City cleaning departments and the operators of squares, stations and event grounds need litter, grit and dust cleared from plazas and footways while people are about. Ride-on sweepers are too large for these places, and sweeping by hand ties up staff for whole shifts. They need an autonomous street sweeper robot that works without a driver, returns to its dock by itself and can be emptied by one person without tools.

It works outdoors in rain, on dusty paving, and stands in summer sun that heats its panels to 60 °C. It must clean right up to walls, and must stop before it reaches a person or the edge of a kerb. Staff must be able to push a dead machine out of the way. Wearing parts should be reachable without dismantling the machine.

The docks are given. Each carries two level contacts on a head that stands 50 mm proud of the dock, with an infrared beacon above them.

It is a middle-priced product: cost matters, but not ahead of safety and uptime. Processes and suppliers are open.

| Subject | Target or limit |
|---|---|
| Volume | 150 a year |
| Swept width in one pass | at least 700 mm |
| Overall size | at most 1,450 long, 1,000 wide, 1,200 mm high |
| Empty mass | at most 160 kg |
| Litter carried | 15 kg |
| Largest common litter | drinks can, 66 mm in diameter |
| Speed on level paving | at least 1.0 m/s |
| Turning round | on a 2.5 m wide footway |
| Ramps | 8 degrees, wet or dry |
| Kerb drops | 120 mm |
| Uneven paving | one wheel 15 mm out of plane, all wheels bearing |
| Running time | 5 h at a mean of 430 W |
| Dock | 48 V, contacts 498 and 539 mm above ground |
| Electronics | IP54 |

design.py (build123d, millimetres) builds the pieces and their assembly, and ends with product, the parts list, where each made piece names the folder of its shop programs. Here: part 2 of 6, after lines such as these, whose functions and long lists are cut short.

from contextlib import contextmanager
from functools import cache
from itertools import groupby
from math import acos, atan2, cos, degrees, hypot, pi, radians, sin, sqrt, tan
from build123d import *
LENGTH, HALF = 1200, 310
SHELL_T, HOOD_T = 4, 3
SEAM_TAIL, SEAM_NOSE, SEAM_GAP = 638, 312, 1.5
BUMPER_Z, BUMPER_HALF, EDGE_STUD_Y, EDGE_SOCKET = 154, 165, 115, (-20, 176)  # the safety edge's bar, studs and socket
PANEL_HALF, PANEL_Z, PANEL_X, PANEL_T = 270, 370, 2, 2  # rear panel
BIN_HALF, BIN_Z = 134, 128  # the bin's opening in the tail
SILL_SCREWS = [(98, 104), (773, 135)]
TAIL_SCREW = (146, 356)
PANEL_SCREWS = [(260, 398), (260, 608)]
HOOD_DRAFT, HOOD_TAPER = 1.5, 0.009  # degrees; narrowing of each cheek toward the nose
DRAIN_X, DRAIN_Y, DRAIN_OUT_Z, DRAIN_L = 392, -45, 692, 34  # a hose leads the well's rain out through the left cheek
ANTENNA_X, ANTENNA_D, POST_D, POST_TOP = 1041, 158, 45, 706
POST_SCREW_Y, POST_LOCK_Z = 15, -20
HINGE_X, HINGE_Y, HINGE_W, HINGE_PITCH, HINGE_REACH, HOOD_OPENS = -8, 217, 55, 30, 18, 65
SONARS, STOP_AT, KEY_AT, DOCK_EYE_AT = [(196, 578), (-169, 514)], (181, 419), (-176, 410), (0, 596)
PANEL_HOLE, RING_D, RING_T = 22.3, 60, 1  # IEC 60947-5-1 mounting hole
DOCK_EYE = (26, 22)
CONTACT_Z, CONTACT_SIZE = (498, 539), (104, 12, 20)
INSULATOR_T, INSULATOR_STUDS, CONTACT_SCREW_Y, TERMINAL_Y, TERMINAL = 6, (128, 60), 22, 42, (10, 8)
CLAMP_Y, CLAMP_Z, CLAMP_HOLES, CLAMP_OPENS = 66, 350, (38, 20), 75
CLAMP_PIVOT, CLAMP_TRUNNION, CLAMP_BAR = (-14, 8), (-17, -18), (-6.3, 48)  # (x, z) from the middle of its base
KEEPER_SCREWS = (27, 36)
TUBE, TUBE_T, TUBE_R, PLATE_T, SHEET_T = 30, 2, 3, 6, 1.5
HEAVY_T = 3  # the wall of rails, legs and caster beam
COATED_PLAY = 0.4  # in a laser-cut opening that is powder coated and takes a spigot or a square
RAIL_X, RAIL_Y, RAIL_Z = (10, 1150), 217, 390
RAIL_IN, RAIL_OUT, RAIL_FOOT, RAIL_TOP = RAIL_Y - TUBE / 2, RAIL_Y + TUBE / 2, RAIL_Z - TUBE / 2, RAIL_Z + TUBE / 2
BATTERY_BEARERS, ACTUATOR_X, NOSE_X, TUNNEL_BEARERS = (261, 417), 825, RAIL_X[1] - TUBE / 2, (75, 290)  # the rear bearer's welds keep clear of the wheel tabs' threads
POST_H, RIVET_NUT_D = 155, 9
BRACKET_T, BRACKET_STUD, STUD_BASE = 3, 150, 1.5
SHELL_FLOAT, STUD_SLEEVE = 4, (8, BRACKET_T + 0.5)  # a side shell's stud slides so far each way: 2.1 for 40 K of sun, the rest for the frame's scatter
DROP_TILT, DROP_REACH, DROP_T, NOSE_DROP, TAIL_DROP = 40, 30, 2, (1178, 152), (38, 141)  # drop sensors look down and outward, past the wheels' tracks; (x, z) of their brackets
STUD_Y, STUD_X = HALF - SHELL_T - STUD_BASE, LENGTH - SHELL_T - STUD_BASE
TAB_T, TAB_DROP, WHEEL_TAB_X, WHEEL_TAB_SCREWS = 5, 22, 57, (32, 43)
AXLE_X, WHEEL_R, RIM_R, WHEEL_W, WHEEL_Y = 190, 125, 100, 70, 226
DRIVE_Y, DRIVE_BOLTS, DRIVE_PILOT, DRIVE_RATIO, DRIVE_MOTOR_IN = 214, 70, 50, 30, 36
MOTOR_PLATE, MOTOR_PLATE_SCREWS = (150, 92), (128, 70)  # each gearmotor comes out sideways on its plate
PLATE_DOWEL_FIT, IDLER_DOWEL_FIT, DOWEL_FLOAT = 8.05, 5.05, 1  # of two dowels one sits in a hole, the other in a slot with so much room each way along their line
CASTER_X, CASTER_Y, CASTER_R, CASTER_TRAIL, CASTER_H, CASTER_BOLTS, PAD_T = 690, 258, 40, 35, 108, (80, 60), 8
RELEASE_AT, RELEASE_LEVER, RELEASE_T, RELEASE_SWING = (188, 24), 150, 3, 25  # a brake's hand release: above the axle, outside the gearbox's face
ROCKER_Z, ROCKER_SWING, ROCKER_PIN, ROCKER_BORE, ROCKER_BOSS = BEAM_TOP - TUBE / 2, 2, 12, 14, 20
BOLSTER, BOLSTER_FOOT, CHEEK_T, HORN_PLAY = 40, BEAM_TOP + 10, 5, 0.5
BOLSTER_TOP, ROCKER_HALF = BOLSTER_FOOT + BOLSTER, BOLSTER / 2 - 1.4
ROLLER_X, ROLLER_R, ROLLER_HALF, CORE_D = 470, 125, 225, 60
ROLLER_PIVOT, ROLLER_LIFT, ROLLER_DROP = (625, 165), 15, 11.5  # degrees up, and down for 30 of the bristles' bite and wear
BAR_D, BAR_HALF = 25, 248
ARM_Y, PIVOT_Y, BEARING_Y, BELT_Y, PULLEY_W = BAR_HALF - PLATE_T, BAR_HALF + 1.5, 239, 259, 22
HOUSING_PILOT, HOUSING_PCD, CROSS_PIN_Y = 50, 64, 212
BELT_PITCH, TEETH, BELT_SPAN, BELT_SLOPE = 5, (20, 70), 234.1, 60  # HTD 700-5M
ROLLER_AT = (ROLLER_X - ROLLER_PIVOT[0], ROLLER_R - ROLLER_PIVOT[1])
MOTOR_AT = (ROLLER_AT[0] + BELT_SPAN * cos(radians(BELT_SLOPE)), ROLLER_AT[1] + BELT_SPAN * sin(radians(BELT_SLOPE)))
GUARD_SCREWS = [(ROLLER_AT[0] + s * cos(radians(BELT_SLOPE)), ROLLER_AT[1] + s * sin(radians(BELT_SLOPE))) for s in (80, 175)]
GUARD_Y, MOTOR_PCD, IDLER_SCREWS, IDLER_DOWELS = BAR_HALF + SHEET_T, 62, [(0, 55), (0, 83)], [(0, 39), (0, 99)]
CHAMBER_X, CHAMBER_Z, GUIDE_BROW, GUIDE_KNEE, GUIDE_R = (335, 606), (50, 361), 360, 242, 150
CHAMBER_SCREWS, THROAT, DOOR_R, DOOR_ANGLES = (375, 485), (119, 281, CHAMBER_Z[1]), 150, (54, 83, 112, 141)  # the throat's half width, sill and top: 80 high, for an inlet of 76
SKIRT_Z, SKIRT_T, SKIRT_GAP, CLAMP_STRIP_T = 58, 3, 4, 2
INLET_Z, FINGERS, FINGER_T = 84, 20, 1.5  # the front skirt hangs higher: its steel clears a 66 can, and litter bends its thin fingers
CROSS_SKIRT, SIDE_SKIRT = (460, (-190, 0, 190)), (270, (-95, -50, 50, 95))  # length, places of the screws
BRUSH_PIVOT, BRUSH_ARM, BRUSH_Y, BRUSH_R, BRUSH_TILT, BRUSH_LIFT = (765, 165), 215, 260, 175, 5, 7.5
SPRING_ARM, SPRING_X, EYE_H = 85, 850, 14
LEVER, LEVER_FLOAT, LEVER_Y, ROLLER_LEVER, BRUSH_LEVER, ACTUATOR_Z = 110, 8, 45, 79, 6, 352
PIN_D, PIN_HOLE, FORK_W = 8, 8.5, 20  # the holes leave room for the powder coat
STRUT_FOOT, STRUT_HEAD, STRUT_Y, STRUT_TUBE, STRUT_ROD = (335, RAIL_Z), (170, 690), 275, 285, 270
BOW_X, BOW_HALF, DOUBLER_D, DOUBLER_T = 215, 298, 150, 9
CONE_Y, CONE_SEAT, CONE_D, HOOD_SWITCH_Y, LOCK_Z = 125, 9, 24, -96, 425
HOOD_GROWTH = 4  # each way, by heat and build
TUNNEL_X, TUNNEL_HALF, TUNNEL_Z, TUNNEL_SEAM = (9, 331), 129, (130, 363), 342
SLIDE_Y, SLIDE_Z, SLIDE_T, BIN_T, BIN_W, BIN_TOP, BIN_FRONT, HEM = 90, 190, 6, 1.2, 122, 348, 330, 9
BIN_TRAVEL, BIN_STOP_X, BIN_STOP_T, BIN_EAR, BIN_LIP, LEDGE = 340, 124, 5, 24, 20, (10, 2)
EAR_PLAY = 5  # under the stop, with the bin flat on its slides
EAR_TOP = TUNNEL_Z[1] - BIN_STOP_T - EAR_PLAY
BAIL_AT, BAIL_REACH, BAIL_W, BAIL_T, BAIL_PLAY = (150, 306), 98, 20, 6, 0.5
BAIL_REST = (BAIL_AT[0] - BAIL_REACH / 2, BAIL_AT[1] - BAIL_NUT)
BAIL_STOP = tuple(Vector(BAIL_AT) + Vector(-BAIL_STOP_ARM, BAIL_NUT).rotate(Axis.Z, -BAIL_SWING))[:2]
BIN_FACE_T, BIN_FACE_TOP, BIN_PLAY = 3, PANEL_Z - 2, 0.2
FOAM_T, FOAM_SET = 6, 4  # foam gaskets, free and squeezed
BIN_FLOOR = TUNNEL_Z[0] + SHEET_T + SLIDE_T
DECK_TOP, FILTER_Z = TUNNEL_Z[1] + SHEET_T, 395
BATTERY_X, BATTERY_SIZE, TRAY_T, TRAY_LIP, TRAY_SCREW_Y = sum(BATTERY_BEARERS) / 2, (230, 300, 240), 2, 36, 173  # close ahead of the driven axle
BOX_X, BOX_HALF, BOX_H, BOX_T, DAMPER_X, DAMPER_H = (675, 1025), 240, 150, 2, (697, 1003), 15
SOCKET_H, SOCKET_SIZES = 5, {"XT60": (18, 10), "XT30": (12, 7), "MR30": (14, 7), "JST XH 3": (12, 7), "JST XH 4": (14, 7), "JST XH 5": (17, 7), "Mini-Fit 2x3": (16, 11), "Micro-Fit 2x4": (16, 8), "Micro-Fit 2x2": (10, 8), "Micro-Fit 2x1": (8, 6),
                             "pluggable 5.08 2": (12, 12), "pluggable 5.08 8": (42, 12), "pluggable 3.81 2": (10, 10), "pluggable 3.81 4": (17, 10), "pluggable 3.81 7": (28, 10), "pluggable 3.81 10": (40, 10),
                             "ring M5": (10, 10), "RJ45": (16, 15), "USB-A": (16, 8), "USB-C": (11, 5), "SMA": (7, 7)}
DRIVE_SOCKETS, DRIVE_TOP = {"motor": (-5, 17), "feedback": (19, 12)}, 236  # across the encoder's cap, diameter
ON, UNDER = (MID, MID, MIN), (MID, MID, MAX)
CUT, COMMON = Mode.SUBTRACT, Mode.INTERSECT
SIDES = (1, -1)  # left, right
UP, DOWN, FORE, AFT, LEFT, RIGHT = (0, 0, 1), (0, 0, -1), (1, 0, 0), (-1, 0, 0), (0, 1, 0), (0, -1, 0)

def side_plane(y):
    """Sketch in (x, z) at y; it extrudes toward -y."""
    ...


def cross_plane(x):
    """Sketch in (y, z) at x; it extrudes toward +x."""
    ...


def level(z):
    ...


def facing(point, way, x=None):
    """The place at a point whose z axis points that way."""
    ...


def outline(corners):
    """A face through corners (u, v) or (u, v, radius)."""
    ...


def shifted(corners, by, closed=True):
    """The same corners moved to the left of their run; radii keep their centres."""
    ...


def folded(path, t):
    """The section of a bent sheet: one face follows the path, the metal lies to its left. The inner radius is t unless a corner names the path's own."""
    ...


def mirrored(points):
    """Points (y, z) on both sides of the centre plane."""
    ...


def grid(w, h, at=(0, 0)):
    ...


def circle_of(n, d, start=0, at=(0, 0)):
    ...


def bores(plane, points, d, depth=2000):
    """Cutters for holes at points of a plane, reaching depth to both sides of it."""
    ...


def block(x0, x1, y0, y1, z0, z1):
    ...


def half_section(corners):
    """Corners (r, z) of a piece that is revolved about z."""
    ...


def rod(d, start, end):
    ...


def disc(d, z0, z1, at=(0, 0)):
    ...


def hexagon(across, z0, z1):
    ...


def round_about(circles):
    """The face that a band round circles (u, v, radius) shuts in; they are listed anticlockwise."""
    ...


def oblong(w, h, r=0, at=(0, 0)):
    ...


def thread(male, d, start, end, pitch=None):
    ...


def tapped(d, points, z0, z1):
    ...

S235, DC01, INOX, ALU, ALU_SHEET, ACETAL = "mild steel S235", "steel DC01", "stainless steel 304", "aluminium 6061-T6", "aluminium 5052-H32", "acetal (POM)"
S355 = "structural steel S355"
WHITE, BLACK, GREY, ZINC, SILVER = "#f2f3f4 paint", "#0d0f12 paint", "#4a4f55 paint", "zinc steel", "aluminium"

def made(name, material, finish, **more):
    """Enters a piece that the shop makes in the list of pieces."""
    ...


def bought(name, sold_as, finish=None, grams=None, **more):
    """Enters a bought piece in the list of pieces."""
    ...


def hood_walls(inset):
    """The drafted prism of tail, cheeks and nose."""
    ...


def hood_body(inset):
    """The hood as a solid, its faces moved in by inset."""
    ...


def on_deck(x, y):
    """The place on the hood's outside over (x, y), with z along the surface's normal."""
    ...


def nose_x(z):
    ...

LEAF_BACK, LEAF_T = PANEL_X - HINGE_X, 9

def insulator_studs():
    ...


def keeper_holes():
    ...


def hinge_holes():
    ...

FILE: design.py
@made("Rear panel", DC01, BLACK)
def make_rear_panel():
    top, face = SEAM_TAIL - SEAM_GAP, cross_plane(PANEL_X)
    with BuildPart() as panel:
        extrude(face * oblong(2 * PANEL_HALF, top - PANEL_Z, 2, (0, (top + PANEL_Z) / 2)), PANEL_T)
        holes = bores(face, [*SONARS, STOP_AT, KEY_AT], PANEL_HOLE) + bores(face, mirrored(PANEL_SCREWS) + hinge_holes(), 5.5)
        add(holes + bores(face, insulator_studs(), 4), mode=CUT)
        with BuildSketch(face):  # slots in which keepers and clamp bar are set to the bin
            with Locations(*keeper_holes()):
                SlotCenterToCenter(2, 4.5, rotation=90)
        extrude(amount=PANEL_T, mode=CUT)
        for z in CONTACT_Z:
            extrude(face * oblong(CONTACT_SIZE[0] + 5, CONTACT_SIZE[1] + 5, 2, (0, z)), PANEL_T, mode=CUT)
        extrude(face * oblong(DOCK_EYE[0] + 0.5, DOCK_EYE[1] + 0.5, 1, DOCK_EYE_AT), PANEL_T, mode=CUT)
    return panel.part


@made("Contact bar", "copper", "chrome")
def make_contact_bar():
    length, width, height = CONTACT_SIZE
    with BuildPart() as bar:
        extrude(Plane.YZ * oblong(width, height, 1.5, (0, height / 2)), length / 2, both=True)
        screws = [(x, 0) for x in (CONTACT_SCREW_Y, -CONTACT_SCREW_Y, -TERMINAL_Y)]
        add(bores(Plane.XY, screws, 5, 12) + bores(Plane.XY, screws, 4.2, 15), mode=CUT)
    return bar.part


@made("Insulator", ACETAL, "black plastic")
def make_insulator():
    with BuildPart() as insulator:
        extrude(oblong(INSULATOR_STUDS[0] + 20, INSULATOR_STUDS[1] + 20, 5), INSULATOR_T)
        add(bores(Plane.XY, grid(*INSULATOR_STUDS), 4.5) + bores(Plane.XY, grid(2 * CONTACT_SCREW_Y, CONTACT_Z[1] - CONTACT_Z[0]), 5.5), mode=CUT)
        add(bores(Plane.XY, [(TERMINAL_Y, z - sum(CONTACT_Z) / 2) for z in CONTACT_Z], TERMINAL[0] + 1), mode=CUT)  # the terminals' sleeves pass freely
    return insulator.part


@made("Legend ring", "ABS", "#efb93c plastic")
def make_legend_ring():
    with BuildPart() as ring:
        Cylinder(RING_D / 2, RING_T, align=ON)
        Hole(PANEL_HOLE / 2)
    return ring.part


M22 = [thread(True, 22, (0, 0, 0), (0, 0, -16), 1)]


@bought("Panel nut", "panel nut M22x1", "black plastic", 4, threads=[thread(False, 22, (0, 0, 0), (0, 0, 5), 1)])
def make_panel_nut():
    with BuildPart() as nut:
        add(hexagon(26, 0, 5))
        Hole(11)
    return nut.part


@bought("Drain fitting", "flush drain fitting M22x1 with a tail for 12 mm hose, white", "#eceef0 plastic", 9, material="PA6", threads=M22)
def make_drain_fitting():
    with BuildPart() as fitting:
        revolve(half_section([(4.5, -DRAIN_L), (6.2, -DRAIN_L), (6.2, -18), (11, -16), (11, 0), (15, 0), (14, 1), (8, 1), (8, -10), (4.5, -15)]))
        extrude(Rot(0, 0, 45) * half_section([(-9, 0), (-9, -15), (-5, -16), (-5, -DRAIN_L), (5, -DRAIN_L), (5, -16), (9, -15), (9, 0)]), 0.5, both=True)  # a thin bar keeps leaves out
    return fitting.part


@bought("Sonar", "ultrasonic sensor M22, 5 V, analogue output, M8 socket", "#b9b6ae plastic", 35, threads=M22)
def make_sonar():
    with BuildPart() as sonar:
        revolve(half_section([(0, -32), (10, -32), (10, -16), (11, -16), (11, 0), (13, 0), (12, 2.5), (9, 2.5), (9, 1.5), (0, 1.5)]))
    return sonar.part


def switch_body(collar, bore):
    with BuildPart() as body:
        revolve(half_section([(0, -42), (10, -42), (10, -16), (11, -16), (11, 0), (14.5, 0), (14.5, collar, 1.5), (bore / 2, collar), (bore / 2, 1), (0, 1)]))
    return body.part


STOP_BUTTON, KEY_SWITCH = "emergency stop switch 22 mm, 40 mm mushroom, 2 NC, 24 V 3 A", "key switch 22 mm, off - on - reset with spring return from reset, 2 NO, 60 V 1 A"


@bought("Stop switch", STOP_BUTTON, "chrome", 45, threads=M22)
def make_stop_switch():
    return switch_body(12, 16.2)


@bought("Stop mushroom", STOP_BUTTON, "#c8323c plastic", 12)
def make_stop_mushroom():
    with BuildPart() as cap:
        revolve(half_section([(0, 5), (8, 5), (8, 16), (15, 16), (20, 20), (20, 31, 3), (0, 34)]))
    return cap.part


@bought("Key switch", KEY_SWITCH, "black plastic", 40, threads=M22)
def make_key_switch():
    return switch_body(20, 16.2)


@bought("Key barrel", KEY_SWITCH, "chrome", 10)
def make_key_barrel():
    with BuildPart() as knob:
        add(disc(16, 1, 23))
        extrude(level(23) * oblong(4, 15, 1.5), 7)
    return knob.part


@bought("Dock receiver", "infrared docking receiver, 5 V", "#3a3d42 plastic", 15, material="PC")
def make_dock_receiver():
    with BuildPart() as receiver:
        extrude(oblong(*DOCK_EYE, 1), PANEL_T)
        extrude(oblong(DOCK_EYE[0] + 16, DOCK_EYE[1] + 14, 3), -14)
        extrude(oblong(12, 7, 1), -14 - SOCKET_H)
    return receiver.part


def hinge_leaf(way):
    """One leaf about the pin's axis; way is 1 for the upper one."""
    front, knuckle = LEAF_BACK - LEAF_T, 13
    with BuildPart() as leaf:
        extrude(cross_plane(front) * oblong(HINGE_W, 21.5, 3, (0, way * 18.25)), LEAF_T)
        for y0, y1 in [(-knuckle, knuckle)] if way > 0 else [(s * (knuckle + 0.2), s * (HINGE_W / 2 - 3)) for s in SIDES]:
            add([rod(14, (0, y0, 0), (0, y1, 0)), block(front, 7, y0, y1, 0, way * 9)])
        add(rod(6.1 if way > 0 else 6, (0, -knuckle - 1, 0), (0, knuckle + 1, 0)), mode=CUT if way > 0 else Mode.ADD)
        with Locations(*(facing((front, s * HINGE_PITCH / 2, way * HINGE_REACH), AFT) for s in SIDES)):
            CounterSinkHole(2.75, 5.6, counter_sink_angle=90)
    return leaf.part


HINGE = "zinc alloy butt hinge 55 x 58, black"


@bought("Hinge", HINGE, "#17191c paint", 70, material="zinc")
def make_hinge():
    return hinge_leaf(-1)


@bought("Hinge leaf", HINGE, "#17191c paint", 65, material="zinc")
def make_hinge_leaf():
    return hinge_leaf(1)


@made("Hinge backing", S235, GREY)
def make_hinge_backing():
    with BuildPart() as plate:
        extrude(oblong(124, 64, 5, (0, 21)), PLATE_T)
        add(bores(Plane.XY, [(s * HINGE_PITCH / 2, 0) for s in SIDES], 5), mode=CUT)
    return plate.part


CLAMP = "latch toggle clamp GH-40323 with U-hook, 160 kg"


def across(d, at, half):
    """A cylinder along y through (x, z)."""
    return rod(d, (at[0], -half, at[1]), (at[0], half, at[1]))


@bought("Clamp base", CLAMP, ZINC, 28)
def make_clamp_base():
    with BuildPart() as base:
        extrude(side_plane(7) * outline([(-2, -8), (-2, 15), (-19, 15, 5), (-19, 2, 5)]), 14)
        add(block(-30, 0, -5, 5, -20, 20), mode=CUT)
        extrude(cross_plane(-2.5) * oblong(48, 32, 4), 2.5)
        add(across(4, CLAMP_PIVOT, 7.5))
        add(bores(Plane.YZ, grid(*CLAMP_HOLES), 4.5), mode=CUT)
    return base.part


@bought("Clamp lever", CLAMP, ZINC, 30)
def make_clamp_lever():
    with BuildPart() as lever:
        extrude(side_plane(4.8) * outline([(-9, 13, 4), (-19, 13, 4), (-24, -12, 10), (-34, -28, 8), (-35, -38), (-28, -38), (-26, -31, 6), (-6, -25, 4), (-2.5, -16), (-2.5, -12), (-9, -4)]), 9.6)
        add([across(4.1, CLAMP_PIVOT, 6), across(7.1, CLAMP_TRUNNION, 6)], mode=CUT)
    return lever.part


@bought("Clamp grip", CLAMP, "#cf3340 plastic", 6)
def make_clamp_grip():
    with BuildPart() as grip:
        extrude(side_plane(9) * outline([(-26.5, -38), (-36.5, -38), (-41, -77), (-31, -78)]), 18)
        fillet([e for e in grip.edges() if e.center().Z < -39], 4)
    return grip.part


@bought("Clamp hook", CLAMP, ZINC, 20)
def make_clamp_hook():
    foot, top = Vector(CLAMP_TRUNNION[0], 0, CLAMP_TRUNNION[1]), Vector(CLAMP_BAR[0], 0, CLAMP_BAR[1])
    frame, reach = Plane(foot, x_dir=LEFT, z_dir=Vector(LEFT).cross(top - foot)), (top - foot).length
    with BuildPart() as hook:  # its nuts are taken up 0.6 past touching, which takes up the bin's play and preloads the shut clamp
        with BuildLine(frame) as bow:
            FilletPolyline((-10.5, -12), (-10.5, reach), (10.5, reach), (10.5, -12), radius=5)
        sweep(Plane(bow.line @ 0, z_dir=bow.line % 0) * Face(Wire.make_circle(2)), bow.line)
        add(across(7, CLAMP_TRUNNION, 15))
        add([facing(foot + Vector(0, s * 10.5, 0), top - foot) * hexagon(7, z, z + 3) for s in SIDES for z in (-6.4, 3.4)])
    return hook.part


@bought("Keeper", "latch plate for toggle clamp GH-40323", ZINC, 14)
def make_keeper():
    seat = CLAMP_BAR[1] - 2
    with BuildPart() as keeper:
        extrude(side_plane(5) * outline([(0, 22), (0, 62), (-4, 62), (-4, seat), (-9, seat), (-12, seat + 3), (-14, seat + 3), (-14, seat - 5, 3), (-4, seat - 5), (-4, 22)]), 10)
        add(bores(Plane.YZ, [(0, z) for z in KEEPER_SCREWS], 4.5), mode=CUT)
    return keeper.part


def clamp_holes():
    return [p for s in SIDES for p in grid(*CLAMP_HOLES, (s * CLAMP_Y, CLAMP_Z))]


@made("Bin face", INOX, BLACK)
def make_bin_face():
    with BuildPart() as face:
        extrude(cross_plane(PANEL_X) * oblong(2 * BIN_HALF - 4, BIN_FACE_TOP - BIN_Z, 2, (0, (BIN_FACE_TOP + BIN_Z) / 2)), BIN_FACE_T)
        add(bores(Plane.YZ, clamp_holes(), 4), mode=CUT)
    return face.part


@made("Clamp bar", INOX, "stainless steel")
def make_clamp_bar():
    with BuildPart() as bar:  # carries the keepers; the clamps draw the bin's face up against its lower edge
        extrude(cross_plane(PANEL_X + PANEL_T) * oblong(240, 26, 2, (0, BIN_FACE_TOP + BIN_PLAY + 13)), PLATE_T)
        add(bores(Plane.YZ, keeper_holes(), 4), mode=CUT)
    return bar.part


@made("Bin ledge", INOX, BLACK)
def make_bin_ledge():
    with BuildPart() as ledge:  # deepens the face's top edge, so that it cannot slip off the clamp bar
        extrude(oblong(LEDGE[0], 2 * BIN_W), LEDGE[1])
    return ledge.part


@cache
def bin_tub():
    back, front, inner = PANEL_X + BIN_FACE_T, BIN_FRONT, BIN_W - 3 * BIN_T
    side = [(BIN_W, BIN_FLOOR), (BIN_W, BIN_TOP - 3 * BIN_T)]
    hemmed = [side[0], (BIN_W, BIN_TOP - BIN_T, BIN_T), (BIN_W + 2 * BIN_T, BIN_TOP - BIN_T, BIN_T), (BIN_W + 2 * BIN_T, BIN_TOP - HEM)]
    section = lambda half: cross_plane(back) * folded([(-p[0], *p[1:]) for p in half[::-1]] + half, BIN_T)
    with BuildPart() as tub:  # 11 litres level with its front wall
        extrude(section(side), front - back - 3 * BIN_T)
        extrude(section(hemmed), front - back - BIN_EAR - 2 * BIN_T)
        extrude(side_plane(inner) * folded([(front - 20, BIN_FLOOR), (front, BIN_FLOOR), (front, THROAT[1])], BIN_T), 2 * inner)
        for y in (BIN_W, BIN_T - BIN_W):  # ears, which bear under the deck when it is drawn out; their ramps lead it in under the stop
            extrude(side_plane(y) * outline([(front - BIN_EAR, BIN_FLOOR + 3 * BIN_T), (front, BIN_FLOOR + 3 * BIN_T), (front, EAR_TOP - 8), (front - 16, EAR_TOP), (front - BIN_EAR, EAR_TOP)]), BIN_T)
        add(block(front - BIN_T, front, BIN_T + 0.5 - BIN_W, BIN_W - BIN_T - 0.5, BIN_FLOOR + 3 * BIN_T, THROAT[1]))
        add(bores(Plane.XZ, [BAIL_AT, BAIL_REST, BAIL_STOP], 6.6), mode=CUT)
    return tub.part


def bin_part(mode):
    """The tub is too deep for the brake, so its left side is welded on."""
    with BuildPart() as sheet:
        add(bin_tub())
        add(block(0, BIN_FRONT, BIN_W - BIN_T, TUNNEL_HALF, BIN_FLOOR + BIN_LIP, EAR_TOP), mode=mode)
    return sheet.part


@made("Bin", INOX, "stainless steel")
def make_bin():
    return bin_part(CUT)


@made("Bin side", INOX, "stainless steel")
def make_bin_side():
    return bin_part(COMMON)


@made("Bail", INOX, "stainless steel")
def make_bail():
    y = BIN_W - BIN_T - BAIL_PLAY
    with BuildPart() as bail:  # against its stops the grip stands over the empty bin's centre of mass, so that the ears stay down at any filling; 170 MPa with the full bin at 2 g
        extrude(folded([(BAIL_W / 2, y), (-BAIL_REACH, y, 2.5 * BAIL_T), (-BAIL_REACH, -y, 2.5 * BAIL_T), (BAIL_W / 2, -y)], BAIL_T), BAIL_W / 2, both=True)
        fillet(bail.edges().filter_by(Axis.Y).group_by(Axis.X)[-1], BAIL_W / 2 - 1)
        add(across(10.3, (0, 0), BIN_W), mode=CUT)
    return bail.part


@made("Bin seal", "foam", "black rubber")
def make_bin_seal():
    half, back, hem = BIN_HALF - 2, PANEL_X + BIN_FACE_T, BIN_W + 3 * BIN_T
    with BuildPart() as seal:  # the face backs it all round, and the tunnel's rim sinks 2 into it
        add(block(back, back + FOAM_T, -half, half, BIN_Z, BIN_FACE_TOP - LEDGE[1]))
        fillet(seal.edges().filter_by(Axis.X), 2)
        add(block(0, 20, -hem, hem, BIN_FLOOR, EAR_TOP + EAR_PLAY), mode=CUT)
    return seal.part


# ---------------------------------------------------------------- under the hood

HOOD_LOCK = "quarter-turn lock M22 with detent and 8 mm square, without cam"


@bought("Hood lock", HOOD_LOCK, "chrome", 45, threads=M22)
def make_hood_lock():
    with BuildPart() as lock:
        revolve(half_section([(6.1, -22), (10, -22), (10, -16), (11, -16), (11, 0), (14, 0), (13, 4), (6.1, 4)]))
    return lock.part


@bought("Lock spindle", HOOD_LOCK, "chrome", 25, threads=[thread(True, 6, (0, 0, -25), (0, 0, -33))])
def make_lock_spindle():
    with BuildPart() as spindle:
        add([disc(12, -22.2, 4.1), disc(18, 4.1, 6), block(-4, 4, -4, 4, -25, -22), disc(6, -33, -25)])
        add(block(-1, 1, -6, 6, 3, 7), mode=CUT)
    return spindle.part


@made("Lock hook", INOX, "stainless steel")
def make_lock_hook():
    reach = LOCK_Z - RAIL_Z + 5
    with BuildPart() as hook:
        extrude(outline([(10, 10, 8), (-26, 10, 12), (-26, -reach - 10, 12), (8, -reach - 10, 3), (8, -reach - 1.5), (2, -reach + 0.5), (-5.2, -reach + 0.5, 4), (-5.2, -12, 3), (10, -12, 3)]), 3)
        extrude(oblong(8.2, 8.2), 3, mode=CUT)
    return hook.part


@made("Locator bracket", S235, ZINC)
def make_locator_bracket():
    top = RAIL_TOP + CONE_SEAT + BRACKET_T
    with BuildPart() as bracket:  # its slot lets the hood grow with heat; the right one carries the hood switch's magnet
        extrude(side_plane(36) * folded([(nose_x(top - 55) - HOOD_T, top - 55), (nose_x(top) - HOOD_T, top), (NOSE_X - 26, top)], BRACKET_T), 72)
        extrude(level(top) * round_about([(NOSE_X + s * HOOD_GROWTH, 0, CONE_D / 2 + 0.5) for s in SIDES]), BRACKET_T, both=True, mode=CUT)
    return bracket.part


CONE = [(3.3, 0), (17, 0), (17, CONE_SEAT), (CONE_D / 2, CONE_SEAT), (8, CONE_SEAT + 10), (5.5, CONE_SEAT + 10), (5.5, 8), (3.3, 8)]


@made("Locating cone", ALU, SILVER)
def make_locating_cone():
    with BuildPart() as cone:
        revolve(half_section(CONE))
    return cone.part


@made("Hood bow", S355, GREY)
def make_hood_bow():
    return square_tube(-BOW_HALF, BOW_HALF)


@made("Hood arm", S235, GREY)
def make_hood_arm():
    backing = lambda z: HINGE_X + (LEAF_BACK + HOOD_T + PLATE_T) / cos(radians(HOOD_DRAFT)) + (z - SEAM_TAIL) * tan(radians(HOOD_DRAFT))
    foot, top, bow = STRUT_HEAD[1] - 11, STRUT_HEAD[1] + 11, BOW_X - TUBE / 2
    with BuildPart() as arm:  # leads a strut's force to hinge and bow
        extrude(side_plane(0) * outline([(backing(foot), foot), (bow, foot), (bow, top), (backing(top), top)]), PLATE_T / 2, both=True)
        add(across(PIN_HOLE, STRUT_HEAD, PLATE_T), mode=CUT)
    return arm.part


def bow_shoe(side):
    at, spigot = (BOW_X, STRUT_HEAD[1]), TUBE - 2 * TUBE_T - 0.4
    with BuildPart() as shoe:
        extrude(side_plane(HALF + 10) * oblong(120, 72, 10, at), 30)
        add(hood_walls(HOOD_T + 4), mode=CUT)
        extrude(side_plane(HALF) * oblong(TUBE + 6, TUBE + 6, 5, at), HALF - BOW_HALF)
        extrude(side_plane(BOW_HALF) * oblong(spigot, spigot, 2, at), 25)
        add(hood_walls(HOOD_T), mode=COMMON)
        if side < 0:
            mirror(about=Plane.XZ, mode=Mode.REPLACE)
    return shoe.part


@made("Left bow shoe", "PA12", "grey plastic")
def make_left_bow_shoe():
    return bow_shoe(1)


@made("Right bow shoe", "PA12", "grey plastic")
def make_right_bow_shoe():
    return bow_shoe(-1)


@made("Post doubler", "PA12", "grey plastic")
def make_post_doubler():
    home = on_deck(ANTENNA_X, 0).inverse()
    with BuildPart() as doubler:  # spreads a push on the antenna over the deck
        add(disc(DOUBLER_D, -HOOD_T - DOUBLER_T, 0))
        add(home * hood_body(HOOD_T), mode=COMMON)
        extrude(round_about([(0, 0, 8), (10, 0, 8)]), -20, mode=CUT)
        add(bores(Plane.XY, [(0, s * POST_SCREW_Y) for s in SIDES], 5.5), mode=CUT)
    return doubler.part


def swung(point, pivot, angle):
    """A point (x, z) turned about a pivot, from x toward z."""
    v = Vector(point[0] - pivot[0], point[1] - pivot[1]).rotate(Axis.Z, angle)
    return pivot[0] + v.X, pivot[1] + v.Y


def span(a, b):
    return hypot(b[0] - a[0], b[1] - a[1])


@cache
def fork():
    """A clevis with its pin along y at the origin and its stem toward +z."""
    with BuildPart() as clevis:
        extrude(side_plane(FORK_W / 2) * outline([(-10, -10, 9.9), (10, -10, 9.9), (10, 26), (-10, 26)]), FORK_W)
        add([block(-11, 11, -PLATE_T / 2 - 0.3, PLATE_T / 2 + 0.3, -11, 20), across(PIN_D, (0, 0), FORK_W)], mode=CUT)
    return clevis.part


GAS_STRUT = "gas spring 8/18, 200 stroke, 140 N, with clevis ends"
STRUT_SHUT, STRUT_OPEN = span(STRUT_FOOT, STRUT_HEAD), span(STRUT_FOOT, swung(STRUT_HEAD, (HINGE_X, SEAM_TAIL), HOOD_OPENS))


@bought("Strut tube", GAS_STRUT, "black paint", 190)
def make_strut_tube():
    gland = STRUT_OPEN - STRUT_ROD + 8
    with BuildPart() as tube:
        add(fork())
        revolve(half_section([(0, 25), (9, 25), (9, STRUT_TUBE), (4.05, STRUT_TUBE), (4.05, gland), (7.55, gland), (7.55, 35), (0, 35)]))
    return tube.part


@bought("Strut rod", GAS_STRUT, "chrome", 130)
def make_strut_rod():
    with BuildPart() as piston:
        add([fork(), disc(8, 25, STRUT_ROD), disc(15, STRUT_ROD - 8, STRUT_ROD)])
    return piston.part


# ---------------------------------------------------------------- frame


def square_tube(x0, x1, top=(), foot=(), through=(), cross=(), size=TUBE, wall=TUBE_T):
    """Frame tube along x, with holes for rivet nuts in its top or its foot; through (upright) and cross (level) hold (x, diameter)."""
    with BuildPart() as tube:
        with BuildSketch(cross_plane(x0)):
            RectangleRounded(size, size, TUBE_R - TUBE_T + wall)
            RectangleRounded(size - 2 * wall, size - 2 * wall, TUBE_R - TUBE_T, mode=CUT)
        extrude(amount=x1 - x0)
        holes = [disc(RIVET_NUT_D, 0, size, (x, 0)) for x in top] + [disc(RIVET_NUT_D, -size, 0, (x, 0)) for x in foot]
        holes += [disc(d, -size, size, (x, 0)) for x, d in through] + [across(d, (x, 0), size) for x, d in cross]
        if holes:
            add(holes, mode=CUT)
    return tube.part


VENT = 4


@made("Main rail", S355, GREY)
def make_main_rail():
    return square_tube(*RAIL_X, top=DAMPER_X, foot=[SPRING_X], through=[(x, 8) for x in CHAMBER_SCREWS], wall=HEAVY_T)

@made("Battery bearer", S355, GREY)
def make_battery_bearer():
    return square_tube(-RAIL_IN, RAIL_IN, top=(-TRAY_SCREW_Y, TRAY_SCREW_Y))


@made("Actuator bearer", S355, GREY)
def make_actuator_bearer():
    return square_tube(-RAIL_IN, RAIL_IN, through=[(0, VENT)])


@made("Nose bearer", S355, GREY)
def make_nose_bearer():
    return square_tube(-RAIL_IN, RAIL_IN, top=(-CONE_Y, CONE_Y), through=[(HOOD_SWITCH_Y, 12.5)])


@made("Tunnel bearer", S355, GREY)
def make_tunnel_bearer():
    return square_tube(PLATE_T - DRIVE_Y, DRIVE_Y - PLATE_T, top=(-SLIDE_Y, SLIDE_Y))


@made("Bumper bar", S355, GREY)
def make_bumper_bar():
    return square_tube(-BUMPER_HALF, BUMPER_HALF, cross=mirrored([(EDGE_STUD_Y, 7)]))


@made("Caster beam", S355, GREY)
def make_caster_beam():
    return square_tube(-CASTER_Y - TUBE, CASTER_Y + TUBE, cross=[(0, ROCKER_BOSS)], wall=HEAVY_T)


@made("Rocker boss", S235, GREY)
def make_rocker_boss():
    with BuildPart() as boss:
        Cylinder(ROCKER_BOSS / 2, 2 * ROCKER_HALF)
        Hole(ROCKER_BORE / 2)
    return boss.part


@made("Bolster", S355, GREY)
def make_bolster():
    return square_tube(-PIVOT_Y, PIVOT_Y, through=[(60, VENT)], size=BOLSTER)


@made("Rocker cheek", S235, GREY)
def make_rocker_cheek():
    top = BOLSTER_TOP - ROCKER_Z - 8
    with BuildPart() as cheek:
        extrude(outline([(-18, -18, 14), (18, -18, 14), (36, top, 3), (-36, top, 3)]), CHEEK_T)
        add(disc(ROCKER_PIN, 0, CHEEK_T), mode=CUT)
    return cheek.part


@made("Horn plate", S235, GREY)
def make_horn_plate():
    slot, seat, foot, top = TUBE / 2 + HORN_PLAY, BOLSTER / 2 + 0.2, CASTER_H, RAIL_Z + 5
    notch = [(slot, foot, 2), (slot, BOLSTER_FOOT - 0.2), (seat, BOLSTER_FOOT - 0.2), (seat, BOLSTER_TOP)]
    with BuildPart() as plate:  # braces a leg to its rail; its horns guide the caster beam and take a kerb's blow
        extrude(side_plane(0) * outline([*((-p[0], *p[1:]) for p in notch), *notch[::-1], (34, foot, 6), (112, top, 4), (-8, top, 4), (-8, BOLSTER_TOP + 50, 20), (-46, BOLSTER_TOP, 20), (-46, BOLSTER_FOOT, 20), (-32, foot, 6)]), CHEEK_T / 2, both=True)
        extrude(side_plane(0) * outline([(22, 232, 6), (44, 232, 6), (78, 355, 8), (22, 355, 8)]), CHEEK_T, both=True, mode=CUT)
    return plate.part


@made("Caster leg", S355, GREY)
def make_caster_leg():
    return square_tube(0, RAIL_FOOT - BOLSTER_TOP, through=[(25, VENT)], wall=HEAVY_T)


@made("Tail post", S355, GREY)
def make_tail_post():
    return square_tube(0, POST_H)


@made("Outrigger", S355, GREY)
def make_outrigger():
    return square_tube(0, STRUT_Y - PLATE_T / 2 - RAIL_OUT, through=[(20, VENT)])


def motor_plate_dowels(at=(0, 0)):
    return circle_of(2, MOTOR_PLATE_SCREWS[0], 0, at)


@made("Drive plate", S235, GREY)
def make_drive_plate():
    axle, foot = (AXLE_X, WHEEL_R), 76
    arch = [(48, foot, 4), (48, 178, 10), (35, 200, 20), (35, RAIL_FOOT - 10, 4)]  # half of the opening that gearbox and motor pass
    with BuildPart() as plate:
        extrude(side_plane(0) * outline([(24, 88, 4), (90, 88, 10), (110, foot, 10), *((AXLE_X - x, z, r) for x, z, r in arch), *((AXLE_X + x, z, r) for x, z, r in arch[::-1]),
                                         (270, foot, 10), (290, 88, 10), (316, 88, 6), (316, RAIL_FOOT), (100, RAIL_FOOT), (100, 235, 30), (24, 150, 10)]), PLATE_T / 2, both=True)
        add(bores(Plane.XZ, grid(*MOTOR_PLATE_SCREWS, axle), 6) + bores(Plane.XZ, motor_plate_dowels(axle), 8), mode=CUT)
        add(bores(Plane.XZ, [(x, SILL_SCREWS[0][1]) for x in WHEEL_TAB_SCREWS], 5), mode=CUT)
    return plate.part


@made("Motor plate", S235, ZINC)
def make_motor_plate():
    hole, slot = motor_plate_dowels()
    with BuildPart() as plate:  # bolted to the gearbox on the bench; two dowels carry the wheel's load into the drive plate
        extrude(oblong(*MOTOR_PLATE, 8), PLATE_T)
        add(bores(Plane.XY, [(0, 0)], DRIVE_PILOT + 0.3) + bores(Plane.XY, grid(DRIVE_BOLTS, DRIVE_BOLTS), 9), mode=CUT)
        add(bores(Plane.XY, grid(*MOTOR_PLATE_SCREWS), 6.6) + bores(Plane.XY, [hole], PLATE_DOWEL_FIT), mode=CUT)
        with BuildSketch():
            with Locations(slot):
                SlotCenterToCenter(2 * DOWEL_FLOAT, PLATE_DOWEL_FIT)
        extrude(amount=PLATE_T, mode=CUT)
    return plate.part


DROP_SEAT = Rot(DROP_TILT, 0, 0) * facing((0, DROP_REACH, -DROP_T), DOWN)


@made("Sensor bracket", S235, GREY)
def make_sensor_bracket():
    with BuildPart() as bracket:
        extrude(Plane.YZ * folded([swung((DROP_REACH + 12, 0), (0, 0), DROP_TILT), (0, 0), (0, -14)], DROP_T), 12, both=True)
        add(DROP_SEAT * disc(12.5, -5, 5), mode=CUT)
    return bracket.part


@made("Tail plate", S235, BLACK)
def make_tail_plate():
    foot, top = TAIL_SCREW[1] - 10, SEAM_TAIL - 6
    with BuildPart() as plate:
        extrude(Plane.YZ * outline([(137, foot, 2), (274, foot, 2), (274, top, 2), (190, top, 2), (190, 606, 2), (214, 606, 4), (214, 560, 4), (199, 560, 2), (199, 384, 6), (137, 384, 2)]), PLATE_T / 2, both=True)
        add(bores(Plane.YZ, [TAIL_SCREW, *PANEL_SCREWS, *hinge_holes()[:2]], 5), mode=CUT)
    return plate.part


@made("Caster pad", S235, GREY)
def make_caster_pad():
    with BuildPart() as pad:
        extrude(oblong(CASTER_BOLTS[0] + 24, CASTER_BOLTS[1] + 24, 8), PAD_T)
        add(bores(Plane.XY, grid(*CASTER_BOLTS), 8), mode=CUT)
    return pad.part


@made("Pivot plate", S235, GREY)
def make_pivot_plate():
    x0, x1, low, foot = ROLLER_PIVOT[0] - 17, SILL_SCREWS[1][0] + 17, ROLLER_PIVOT[1] - 17, SILL_SCREWS[1][1] - TAB_DROP - 4
    stop = ROCKER_Z + TUBE / 2 / cos(radians(ROCKER_SWING)) + (PIVOT_Y + PLATE_T) * tan(radians(ROCKER_SWING))
    aft, fore, top = CASTER_X - BOLSTER / 2 - 5, CASTER_X + BOLSTER / 2 + 5, ROLLER_PIVOT[1] + 17
    with BuildPart() as plate:  # caps the bolster; its lower edge stops the caster beam
        extrude(side_plane(0) * outline([(x0, low, 16), (aft - 20, low, 10), (aft, stop, 10), (x1 - 38, stop, 8), (x1 - 38, foot, 4), (x1, foot, 4), (x1, top, 16), (fore, BOLSTER_TOP + 5, 10),
                                         (aft, BOLSTER_TOP + 5, 6), (aft - 15, top, 6), (x0, top, 16)]), PLATE_T / 2, both=True)
        add(bores(Plane.XZ, [ROLLER_PIVOT, BRUSH_PIVOT], 12), mode=CUT)
    return plate.part


@made("Actuator lug", S235, GREY)
def make_actuator_lug():
    with BuildPart() as lug:
        extrude(side_plane(0) * outline([(-12, -12, 11), (12, -12, 11), (12, RAIL_FOOT - ACTUATOR_Z), (-12, RAIL_FOOT - ACTUATOR_Z)]), PLATE_T / 2, both=True)
        add(across(PIN_HOLE, (0, 0), PLATE_T), mode=CUT)
    return lug.part


STRUT_LUG = 48  # from the outrigger's middle to the pin


@made("Strut lug", S235, GREY)
def make_strut_lug():
    with BuildPart() as lug:
        extrude(side_plane(0) * outline([(-STRUT_LUG - 20, -20, 3), (18 - STRUT_LUG, -20, 3), (12, -10, 8), (12, 9, 8), (20 - STRUT_LUG, 9, 4), (18 - STRUT_LUG, 20, 2), (-STRUT_LUG - 20, 20, 3)]), PLATE_T / 2, both=True)
        add(across(PIN_HOLE, (0, 0), PLATE_T), mode=CUT)
    return lug.part


def gusset(reach, hole, web, edge, *heel):
    """A bracket that stands edge-on against a tube's side, so far from the shell's stud. The stud's hole lies so far from its web and its edges; heel holds the corners of its free end and back."""
    top = BRACKET_STUD + edge
    with BuildPart() as bracket:
        extrude(side_plane(BRACKET_T - web) * outline([(-reach, TUBE_R - TUBE), (14 - reach, TUBE_R - TUBE, 3), (-9, BRACKET_STUD - edge - 20, 10), *heel]), BRACKET_T)
        extrude(level(top) * folded([(-12, -web), (0, -web), (0, edge)], BRACKET_T), -2 * edge - 5)
        add(bores(Plane.YZ, [(0, BRACKET_STUD)], hole), mode=CUT)
    return bracket.part


@made("Shell bracket", S235, GREY)
def make_shell_bracket():
    reach, edge = STUD_Y - RAIL_OUT, 18
    return gusset(reach, STUD_SLEEVE[0] + 2 * SHELL_FLOAT, 24, edge, (-9, BRACKET_STUD + edge), (-24, BRACKET_STUD + edge, 3), (-reach, 25, 10))


@made("Nose bracket", S235, GREY)
def make_nose_bracket():
    reach, bar, back = STUD_X - RAIL_X[1], RAIL_FOOT - BUMPER_Z - TUBE / 2, STUD_BASE - TUBE
    return gusset(reach, 7, 18, 15, (-9, bar), (back, bar), (back, bar + 24), (back - 12, bar + 24, 3), (-reach - TUBE - 8, 30, 20), (TUBE_R - reach - TUBE, 0), (-reach, 0))  # it carries the bumper bar


@made("Sill tab", S235, BLACK)
def make_sill_tab():
    inside = HALF - SHELL_T
    with BuildPart() as tab:
        extrude(Plane.YZ * folded([(PIVOT_Y + PLATE_T, -TAB_DROP), (inside, -TAB_DROP), (inside, 10)], TAB_T), 12, both=True)
        add(bores(side_plane(inside), [(0, 0)], 5, TAB_T + 1), mode=CUT)
    return tab.part


@made("Wheel tab", S235, BLACK)
def make_wheel_tab():
    inside, foot, x = HALF - SHELL_T, DRIVE_Y + TAB_T, SILL_SCREWS[0][0]
    with BuildPart() as tab:  # unscrews, so that the wheel comes off
        extrude(folded([(x + 10, inside), (WHEEL_TAB_X, inside), (WHEEL_TAB_X, foot), (WHEEL_TAB_SCREWS[0] - 7, foot)], TAB_T), 10, both=True)
        add(bores(side_plane(inside), [(x, 0)], 5, TAB_T + 1) + bores(side_plane(foot), [(u, 0) for u in WHEEL_TAB_SCREWS], 5.5, TAB_T + 1), mode=CUT)
    return tab.part


@made("Lock striker", S235, GREY)
def make_lock_striker():
    with BuildPart() as striker:
        add(rod(10, (0, 0, 0), (32, 0, 0)))
    return striker.part


# ---------------------------------------------------------------- traction; z runs out along the axle and y up

GEARMOTOR = "right-angle planetary gearbox 30:1 with brushless motor 48 V 400 W 3000 rpm, spring-applied brake with latching hand release and its two positive-opening monitor contacts, and 1024-line encoder"
HUB_SEAT, HUB_END = 18, 64  # the wheel's hub, from the gearbox's face
WHEEL_KEY = (6, 32, 40)  # width, length, middle


def up_the_motor(d, y0, y1):
    return rod(d, (0, y0, -DRIVE_MOTOR_IN), (0, y1, -DRIVE_MOTOR_IN))


def motor_frame(size, y0, y1):
    return Solid.extrude(side_plane(y0) * oblong(size, size, 8, (0, -DRIVE_MOTOR_IN)), (0, y1 - y0, 0))


def key_seat(d, w, length, z):
    """Room for a DIN 6885 key on the +y side of a shaft along z."""
    return Solid.extrude(side_plane(d / 2 - 0.6 * w) * oblong(w, length, w / 2 - 0.01, (0, z)), (0, w, 0))


def keyway(d, w):
    """A hub's keyway to DIN 6885."""
    return block(-w / 2, w / 2, 0, d / 2 + 0.4 * w + 0.3, -200, 200)


@bought("Drive gearbox", GEARMOTOR, SILVER, 1900, threads=tapped(8, grid(DRIVE_BOLTS, DRIVE_BOLTS), 0, -18))
def make_drive_gearbox():
    with BuildPart() as case:
        extrude(oblong(90, 90, 10), -2 * DRIVE_MOTOR_IN)
        add([disc(DRIVE_PILOT, 0, 8), up_the_motor(62, 40, 78), motor_frame(62, 78, 86)])
        revolve(half_section([(0, -68), (23.5, -68), (23.5, -56), (32, -56), (32, -12), (23.5, -12), (23.5, 0), (20, 0), (20, 8), (0, 8)]), mode=CUT)
        add([up_the_motor(16.2, 0, 90), *bores(Plane.XY, grid(DRIVE_BOLTS, DRIVE_BOLTS), 8, 18)], mode=CUT)
    return case.part


@bought("Output bearing", GEARMOTOR, "steel", 80)
def make_output_bearing():
    with BuildPart() as bearing:  # 6005-2RS
        Cylinder(23.5, 12, align=ON)
        Hole(12.53)
    return bearing.part


@bought("Output seal", GEARMOTOR, "black rubber", 10, material="rubber NBR")
def make_output_seal():
    with BuildPart() as seal:  # DIN 3760, 25 x 40 x 7
        revolve(half_section([(11.7, 3), (14.5, 3), (15, 6), (18, 6), (18, 1), (20, 1), (20, 8), (13.5, 8)]))
    return seal.part


@bought("Drive shaft", GEARMOTOR, "steel", 600, threads=[thread(True, 12, (0, 0, HUB_END - 1), (0, 0, HUB_END + 22))])
def make_drive_shaft():
    with BuildPart() as shaft:
        revolve(half_section([(0, -67), (12.5, -67), (12.5, -55.9), (15, -55.9), (15, -54), (30, -54), (30, -44.5), (15, -44.5), (15, -12.1), (12.5, -12.1), (12.5, HUB_SEAT), (10, HUB_SEAT),
                              (10, HUB_END - 2), (9, HUB_END - 1), (6, HUB_END - 1), (6, HUB_END + 22), (0, HUB_END + 22)]))
        add(key_seat(20, *WHEEL_KEY), mode=CUT)
    return shaft.part


@bought("Drive motor", GEARMOTOR, "black paint", 950)
def make_drive_motor():
    with BuildPart() as stator:
        add([motor_frame(60, 86, 172)])
        add([up_the_motor(16.2, 80, 180), up_the_motor(35, 96, 162)], mode=CUT)
    return stator.part


@bought("Drive brake", GEARMOTOR, "steel", 400)
def make_drive_brake():
    at, seat = (0, RELEASE_AT[0]), RELEASE_AT[1]
    with BuildPart() as brake:
        add([motor_frame(60, 172, 204), disc(22, -10, seat - 2, at)])
        extrude(level(-10) * oblong(22, 18, 2, (18, at[1])), 16)  # the monitor switch, which the cam opens
        add([up_the_motor(16.2, 170, 210), disc(12.1, -12, seat, at), disc(18.1, -16.1, -9.9, at)], mode=CUT)
    return brake.part


@bought("Release cam", GEARMOTOR, "steel", 45, threads=[thread(True, 6, (0, 0, 3), (0, 0, 12))])
def make_release_cam():
    seat = RELEASE_AT[1]
    with BuildPart() as cam:
        add([disc(18, -seat - 16, -seat - 10), disc(12, -seat - 12, 0), block(-4, 4, -4, 4, 0, 2.8), disc(6, 0, 12)])
    return cam.part


@made("Release lever", S235, "#c0281e paint")
def make_release_lever():
    with BuildPart() as lever:  # under the locked hood; thrown forward it frees the brake for pushing, and the safety relay cannot be reset
        extrude(round_about([(0, 0, 12), (0, RELEASE_LEVER, 9)]), RELEASE_T)
        extrude(oblong(8 + COATED_PLAY, 8 + COATED_PLAY), RELEASE_T, mode=CUT)
    return lever.part


@bought("Drive encoder", GEARMOTOR, "#9b1f1f plastic", 90)
def make_drive_encoder():
    with BuildPart() as encoder:
        add([motor_frame(58, 204, 228), *(Pos(x, 0, 0) * up_the_motor(d, 228, DRIVE_TOP) for x, d in DRIVE_SOCKETS.values())])
        add(up_the_motor(16.2, 200, 218.2), mode=CUT)
    return encoder.part


@bought("Drive rotor", GEARMOTOR, "steel", 380)
def make_drive_rotor():
    with BuildPart() as rotor:
        add([up_the_motor(16, 17, 218), up_the_motor(34, 96.2, 161.8)])
    return rotor.part


WHEEL = "solid rubber drive wheel 250 x 70, bore 20 with 6 mm keyway"


@bought("Wheel", WHEEL, "#15181e paint", 1700, material="aluminium A356")
def make_wheel():
    z0 = WHEEL_Y - DRIVE_Y
    z1 = z0 + WHEEL_W
    with BuildPart() as wheel:
        revolve(half_section([(10.02, HUB_SEAT + 1), (11, HUB_SEAT), (22, HUB_SEAT), (28, z1 - 8, 3), (RIM_R - 6, z1 - 8, 3), (RIM_R - 5, z0), (RIM_R, z0), (RIM_R, z1), (RIM_R - 5, z1), (RIM_R - 7, z1 - 2),
                              (19, z1 - 2), (18, HUB_END), (10.02, HUB_END)]))
        add(keyway(20, WHEEL_KEY[0]), mode=CUT)
    return wheel.part


@bought("Tyre", WHEEL, "black rubber", 1400, material="rubber")
def make_tyre():
    z0 = WHEEL_Y - DRIVE_Y
    with BuildPart() as tyre:
        revolve(half_section([(RIM_R, z0), (WHEEL_R, z0, 14), (WHEEL_R, z0 + WHEEL_W, 14), (RIM_R, z0 + WHEEL_W)]))
        for s in SIDES:
            revolve(Plane.XZ * oblong(8, 4, 0, (WHEEL_R, z0 + WHEEL_W / 2 + s * 10)), mode=CUT)
    return tyre.part


CASTER = "swivel castor 80 x 32, polyurethane, plate 80 x 60, 120 kg"


@bought("Caster plate", CASTER, ZINC, 260)
def make_caster_plate():
    with BuildPart() as plate:
        extrude(oblong(CASTER_BOLTS[0] + 20, CASTER_BOLTS[1] + 22, 8), -4)
        add([disc(56, -8, -4), disc(14, -18.2, -8), disc(24, -21, -18.2)])
        add(bores(Plane.XY, grid(*CASTER_BOLTS), 9), mode=CUT)
    return plate.part


@bought("Caster fork", CASTER, ZINC, 300)
def make_caster_fork():
    axle = (-CASTER_TRAIL, CASTER_R - CASTER_H)
    with BuildPart() as yoke:
        extrude(side_plane(22) * round_about([(*axle, 12), (14, -28, 10), (18, -15, 3), (-20, -15, 3)]), 44)
        add(block(-80, 60, -19, 19, -120, -18), mode=CUT)
        add([disc(64, -18, -8.1), across(10, axle, 22), *(facing((axle[0], s * 22, axle[1]), (0, s, 0)) * hexagon(13, 0, 5) for s in SIDES)])
        add(disc(14.1, -20, 0), mode=CUT)
    return yoke.part


@bought("Caster wheel", CASTER, "#8d9092 plastic", 220)
def make_caster_wheel():
    half = [(5.05, 18.8), (11, 18.8), (12, 9), (27, 9), (29, 16), (CASTER_R, 16, 7)]
    with BuildPart() as wheel:
        revolve(half_section(half + [(p[0], -p[1], *p[2:]) for p in half[::-1]]))
    return wheel.part


# ---------------------------------------------------------------- roller chamber

ROLLER_CENTRE = (ROLLER_X, ROLLER_R)
GUIDE = [(CHAMBER_X[0] + SHEET_T, CHAMBER_Z[1]), (GUIDE_BROW, CHAMBER_Z[1]), (CHAMBER_X[1], GUIDE_KNEE, GUIDE_R), (CHAMBER_X[1], INLET_Z - 8)]
DOOR_SCREWS = [swung((ROLLER_X + DOOR_R, ROLLER_R), ROLLER_CENTRE, a) for a in DOOR_ANGLES]
SIDE_SKIRT_SCREWS = [(ROLLER_X + x, SKIRT_Z) for x in SIDE_SKIRT[1]]
REAR_SKIRT_SCREWS, FRONT_SKIRT_SCREWS = ([(y, z) for y in CROSS_SKIRT[1]] for z in (SKIRT_Z, INLET_Z))
ROOF_SLOPE = degrees(atan2(CHAMBER_Z[1] - GUIDE_KNEE, CHAMBER_X[1] - GUIDE_BROW))
LARGE_CLINCH_HOLE, CLINCH_HOLE, SMALL_CLINCH_HOLE = 8.75, 6.4, 5.4  # for M6, M5 and M4


def shaft_slot():
    low, middle, high = (swung(ROLLER_CENTRE, ROLLER_PIVOT, a) for a in (ROLLER_DROP, 0, -ROLLER_LIFT))
    return side_plane(5) * round_about([(*p, 15) for p in (low, high, middle)])


def chamber_wall(side):
    """A side wall with its inner face at y = 0. Its flange is bolted up under the rail."""
    rear, ear, top = CHAMBER_X[0] - 5, CHAMBER_SCREWS[1] + 20, RAIL_FOOT - 4 * SHEET_T
    knee = shifted(GUIDE, SHEET_T + 1, closed=False)[2]
    roof = knee[1] + (knee[0] - ear) * tan(radians(ROOF_SLOPE))
    with BuildPart() as wall:
        extrude(side_plane(0) * outline([(rear, CHAMBER_Z[0], 2), (knee[0], CHAMBER_Z[0], 2), knee, (ear, roof, 12), (ear, top), (rear, top)]), SHEET_T)
        extrude(cross_plane(rear) * folded([(TUBE - 2, RAIL_FOOT), (-SHEET_T, RAIL_FOOT), (-SHEET_T, top)], SHEET_T), ear - rear)
        add(bores(Plane.XY, [(x, TUBE / 2) for x in CHAMBER_SCREWS], LARGE_CLINCH_HOLE), mode=CUT)
        if side > 0:
            mirror(about=Plane.XZ, mode=Mode.REPLACE)
    return wall.part


@made("Drive wall", DC01, GREY)
def make_drive_wall():
    with BuildPart() as wall:
        add(chamber_wall(-1))
        extrude(shaft_slot(), 10, mode=CUT)
        add(bores(Plane.XZ, SIDE_SKIRT_SCREWS, CLINCH_HOLE), mode=CUT)
    return wall.part


@made("Door wall", DC01, GREY)
def make_door_wall():
    with BuildPart() as wall:
        add(chamber_wall(1))
        add(bores(Plane.XZ, [ROLLER_CENTRE], 2 * ROLLER_R + 6) + bores(Plane.XZ, DOOR_SCREWS, CLINCH_HOLE), mode=CUT)
    return wall.part


@made("Chamber door", DC01, GREY)
def make_chamber_door():
    with BuildPart() as door:
        add(rod(2 * DOOR_R + 22, (ROLLER_X, 0, ROLLER_R), (ROLLER_X, -SHEET_T, ROLLER_R)))
        add(block(CHAMBER_X[0] - 2, CHAMBER_X[1] - 1, -5, 5, CHAMBER_Z[0], 400), mode=COMMON)
        extrude(shaft_slot(), 10, mode=CUT)
        add(bores(Plane.XZ, DOOR_SCREWS, 5.5) + bores(Plane.XZ, SIDE_SKIRT_SCREWS, CLINCH_HOLE), mode=CUT)
    return door.part


@made("Chamber guide", DC01, GREY)
def make_chamber_guide():
    with BuildPart() as guide:
        extrude(side_plane(0) * folded(GUIDE, SHEET_T), RAIL_OUT, both=True)
        add(bores(cross_plane(CHAMBER_X[1]), FRONT_SKIRT_SCREWS, CLINCH_HOLE, 5), mode=CUT)
    return guide.part


def throat():
    return Plane.YZ * oblong(2 * THROAT[0], THROAT[2] - THROAT[1], 6, (0, (THROAT[1] + THROAT[2]) / 2))


@made("Bulkhead", DC01, GREY)
def make_bulkhead():
    with BuildPart() as bulkhead:
        add(block(0, SHEET_T, -RAIL_OUT, RAIL_OUT, CHAMBER_Z[0], DECK_TOP + 4))
        extrude(throat(), SHEET_T, mode=CUT)
        add(bores(Plane.YZ, REAR_SKIRT_SCREWS, CLINCH_HOLE), mode=CUT)
    return bulkhead.part


@made("Throat gasket", "foam", "black rubber")
def make_throat_gasket():
    low, sill = BIN_FLOOR - 1, THROAT[1] - 10
    with BuildPart() as gasket:  # a frame for the tunnel's rim, and one narrow bar for the bin's front wall
        add(block(0, FOAM_T, -TUNNEL_HALF - 6, TUNNEL_HALF + 6, TUNNEL_Z[0] - 4, DECK_TOP + 2))
        extrude(throat(), 10, mode=CUT)
        extrude(Plane.YZ * oblong(2 * BIN_W + 4, sill - low, 3, (0, (sill + low) / 2)), 10, mode=CUT)
    return gasket.part


@made("Deflector", DC01, GREY)
def make_deflector():
    with BuildPart() as vane:  # leads the litter from the roller's ends in to the throat
        extrude(Plane.YZ * folded([(18, 0), (0, 0), (0, -36)], SHEET_T), 66, both=True)
        extrude(side_plane(0) * outline([(6, -36), (66, -12), (66, -36)]), 5, both=True, mode=CUT)  # clears the lifted roller
    return vane.part


def skirt(length, holes, height=SKIRT_Z, t=SKIRT_T):
    with BuildPart() as flap:
        extrude(outline([(-length / 2, SKIRT_GAP - height, 3), (length / 2, SKIRT_GAP - height, 3), (length / 2, 9, 3), (-length / 2, 9, 3)]), t)
        add(bores(Plane.XY, [(x, 0) for x in holes], 5.5), mode=CUT)
    return flap.part


def clamp_strip(length, holes):
    with BuildPart() as strip:
        extrude(oblong(length, 18, 3), CLAMP_STRIP_T)
        add(bores(Plane.XY, [(x, 0) for x in holes], 5.5), mode=CUT)
    return strip.part


@made("Rear skirt", "rubber NR", "black rubber")
def make_rear_skirt():
    return skirt(*CROSS_SKIRT)


@made("Front skirt", "rubber NR", "black rubber")
def make_front_skirt():
    with BuildPart() as flap:
        add(skirt(*CROSS_SKIRT, INLET_Z, FINGER_T))
        with BuildSketch():
            with Locations((0, -10 - INLET_Z / 2)), GridLocations(CROSS_SKIRT[0] / FINGERS, 1, FINGERS - 1, 1):
                SlotOverall(INLET_Z, 3, rotation=90)
        extrude(amount=FINGER_T, mode=CUT)
    return flap.part


@made("Side skirt", "rubber NR", "black rubber")
def make_side_skirt():
    return skirt(*SIDE_SKIRT)


@made("Cross strip", DC01, BLACK)
def make_cross_strip():
    return clamp_strip(*CROSS_SKIRT)


@made("Side strip", DC01, BLACK)
def make_side_strip():
    return clamp_strip(*SIDE_SKIRT)


# ---------------------------------------------------------------- roller and its lift


@made("Lift bar", S235, GREY)
def make_lift_bar():
    with BuildPart() as bar:
        add(across(BAR_D, (0, 0), BAR_HALF))
        for s in SIDES:
            add(bores(side_plane(s * BAR_HALF), [(0, 0)], 8, 16) + bores(side_plane(s * BAR_HALF), [(0, 0)], 6.8, 21), mode=CUT)
    return bar.part


@made("Lift lever", S235, GREY)
def make_lift_lever():
    with BuildPart() as lever:
        extrude(side_plane(0) * round_about([(0, 0, 14), (LEVER, 0, 11), (LEVER, LEVER_FLOAT, 11)]), PLATE_T / 2, both=True)
        extrude(side_plane(0) * round_about([(LEVER, 0, PIN_HOLE / 2), (LEVER, LEVER_FLOAT, PIN_HOLE / 2)]), PLATE_T, both=True, mode=CUT)
        add([across(BAR_D + 0.2, (0, 0), PLATE_T), block(-20, 6, -5, 5, -20, 20)], mode=CUT)  # coped to the bar
    return lever.part


def housing_holes():
    return bores(Plane.XZ, [ROLLER_AT], HOUSING_PILOT + COATED_PLAY) + bores(Plane.XZ, circle_of(4, HOUSING_PCD, 45, ROLLER_AT), 5)


@made("Drive arm", S235, GREY)
def make_drive_arm():
    with BuildPart() as arm:
        extrude(side_plane(PLATE_T) * round_about([(0, 0, 22), (*MOTOR_AT, 44), (*ROLLER_AT, 42)]), PLATE_T)
        extrude(side_plane(PLATE_T) * round_about([(-32, 22, 12), (-42, 88, 16), (-102, 4, 12)]), PLATE_T, mode=CUT)
        add([across(BAR_D + 0.2, (0, 0), 10), *housing_holes(), *bores(Plane.XZ, GUARD_SCREWS, 5)], mode=CUT)
        with BuildSketch(side_plane(PLATE_T)):  # slots that tension the belt
            with Locations(MOTOR_AT):
                SlotCenterToCenter(5, 36.4, rotation=BELT_SLOPE)
            with Locations(*circle_of(4, MOTOR_PCD, 45, MOTOR_AT)):
                SlotCenterToCenter(5, 6, rotation=BELT_SLOPE)
        extrude(amount=PLATE_T, mode=CUT)
    return arm.part


@made("Idler stub", S235, GREY)
def make_idler_stub():
    with BuildPart() as stub:
        extrude(side_plane(PLATE_T) * round_about([(0, 0, 17.5), (*IDLER_DOWELS[1], 12)]), PLATE_T)
        add([across(BAR_D + 0.2, (0, 0), 10), *bores(Plane.XZ, IDLER_SCREWS, 6), *bores(Plane.XZ, IDLER_DOWELS, 5)], mode=CUT)
    return stub.part


@made("Idler arm", S235, GREY)
def make_idler_arm():
    hole, slot = IDLER_DOWELS
    with BuildPart() as arm:
        extrude(side_plane(0) * round_about([*((*p, 12) for p in IDLER_DOWELS), (*ROLLER_AT, 42)]), PLATE_T)
        add(housing_holes() + bores(Plane.XZ, IDLER_SCREWS, 6.6) + bores(Plane.XZ, [hole], IDLER_DOWEL_FIT), mode=CUT)
        with BuildSketch(side_plane(0)):
            with Locations(slot):
                SlotCenterToCenter(2 * DOWEL_FLOAT, IDLER_DOWEL_FIT, rotation=90)
        extrude(amount=PLATE_T, mode=CUT)
    return arm.part


HOUSING_D, BEARING_W, BEARING_FLOAT, BEARING_COVER_T = 78, 12, 1.2, 3


def housing_section(seat, play):
    """z = 0 at the inner face of a 6203, whose outer ring has so much play toward the shoulder and toward the cover."""
    foot, flange, top, r = -2.7, BAR_HALF - BEARING_Y, BEARING_W + play, HOUSING_PILOT / 2
    return [(17, foot), (r - 0.5, foot), (r, foot + 0.5), (r, flange), (HOUSING_D / 2, flange), (HOUSING_D / 2, top), (seat / 2 + 0.5, top), (seat / 2, top - 0.5), (seat / 2, -play), (17, -play)]


# The drive side's bearing locates the shaft in a 40 N7 seat; the idler side's floats in a 40 G7 seat
HOUSING, IDLER_HOUSING = housing_section(39.98, 0), housing_section(40.02, BEARING_FLOAT)


def bearing_housing(section):
    with BuildPart() as housing:
        revolve(half_section(section))
        add(bores(Plane.XY, circle_of(4, HOUSING_PCD, 45), 5.5), mode=CUT)
    return housing.part


@made("Bearing housing", ALU, SILVER)
def make_bearing_housing():
    return bearing_housing(HOUSING)


@made("Idler housing", ALU, SILVER)
def make_idler_housing():
    return bearing_housing(IDLER_HOUSING)


@made("Bearing cover", S235, ZINC)
def make_bearing_cover():
    with BuildPart() as cover:
        add(make_ring(2 * HOUSING[0][0], HOUSING_D, BEARING_COVER_T))
        add(bores(Plane.XY, circle_of(4, HOUSING_PCD, 45), 5.5), mode=CUT)
    return cover.part
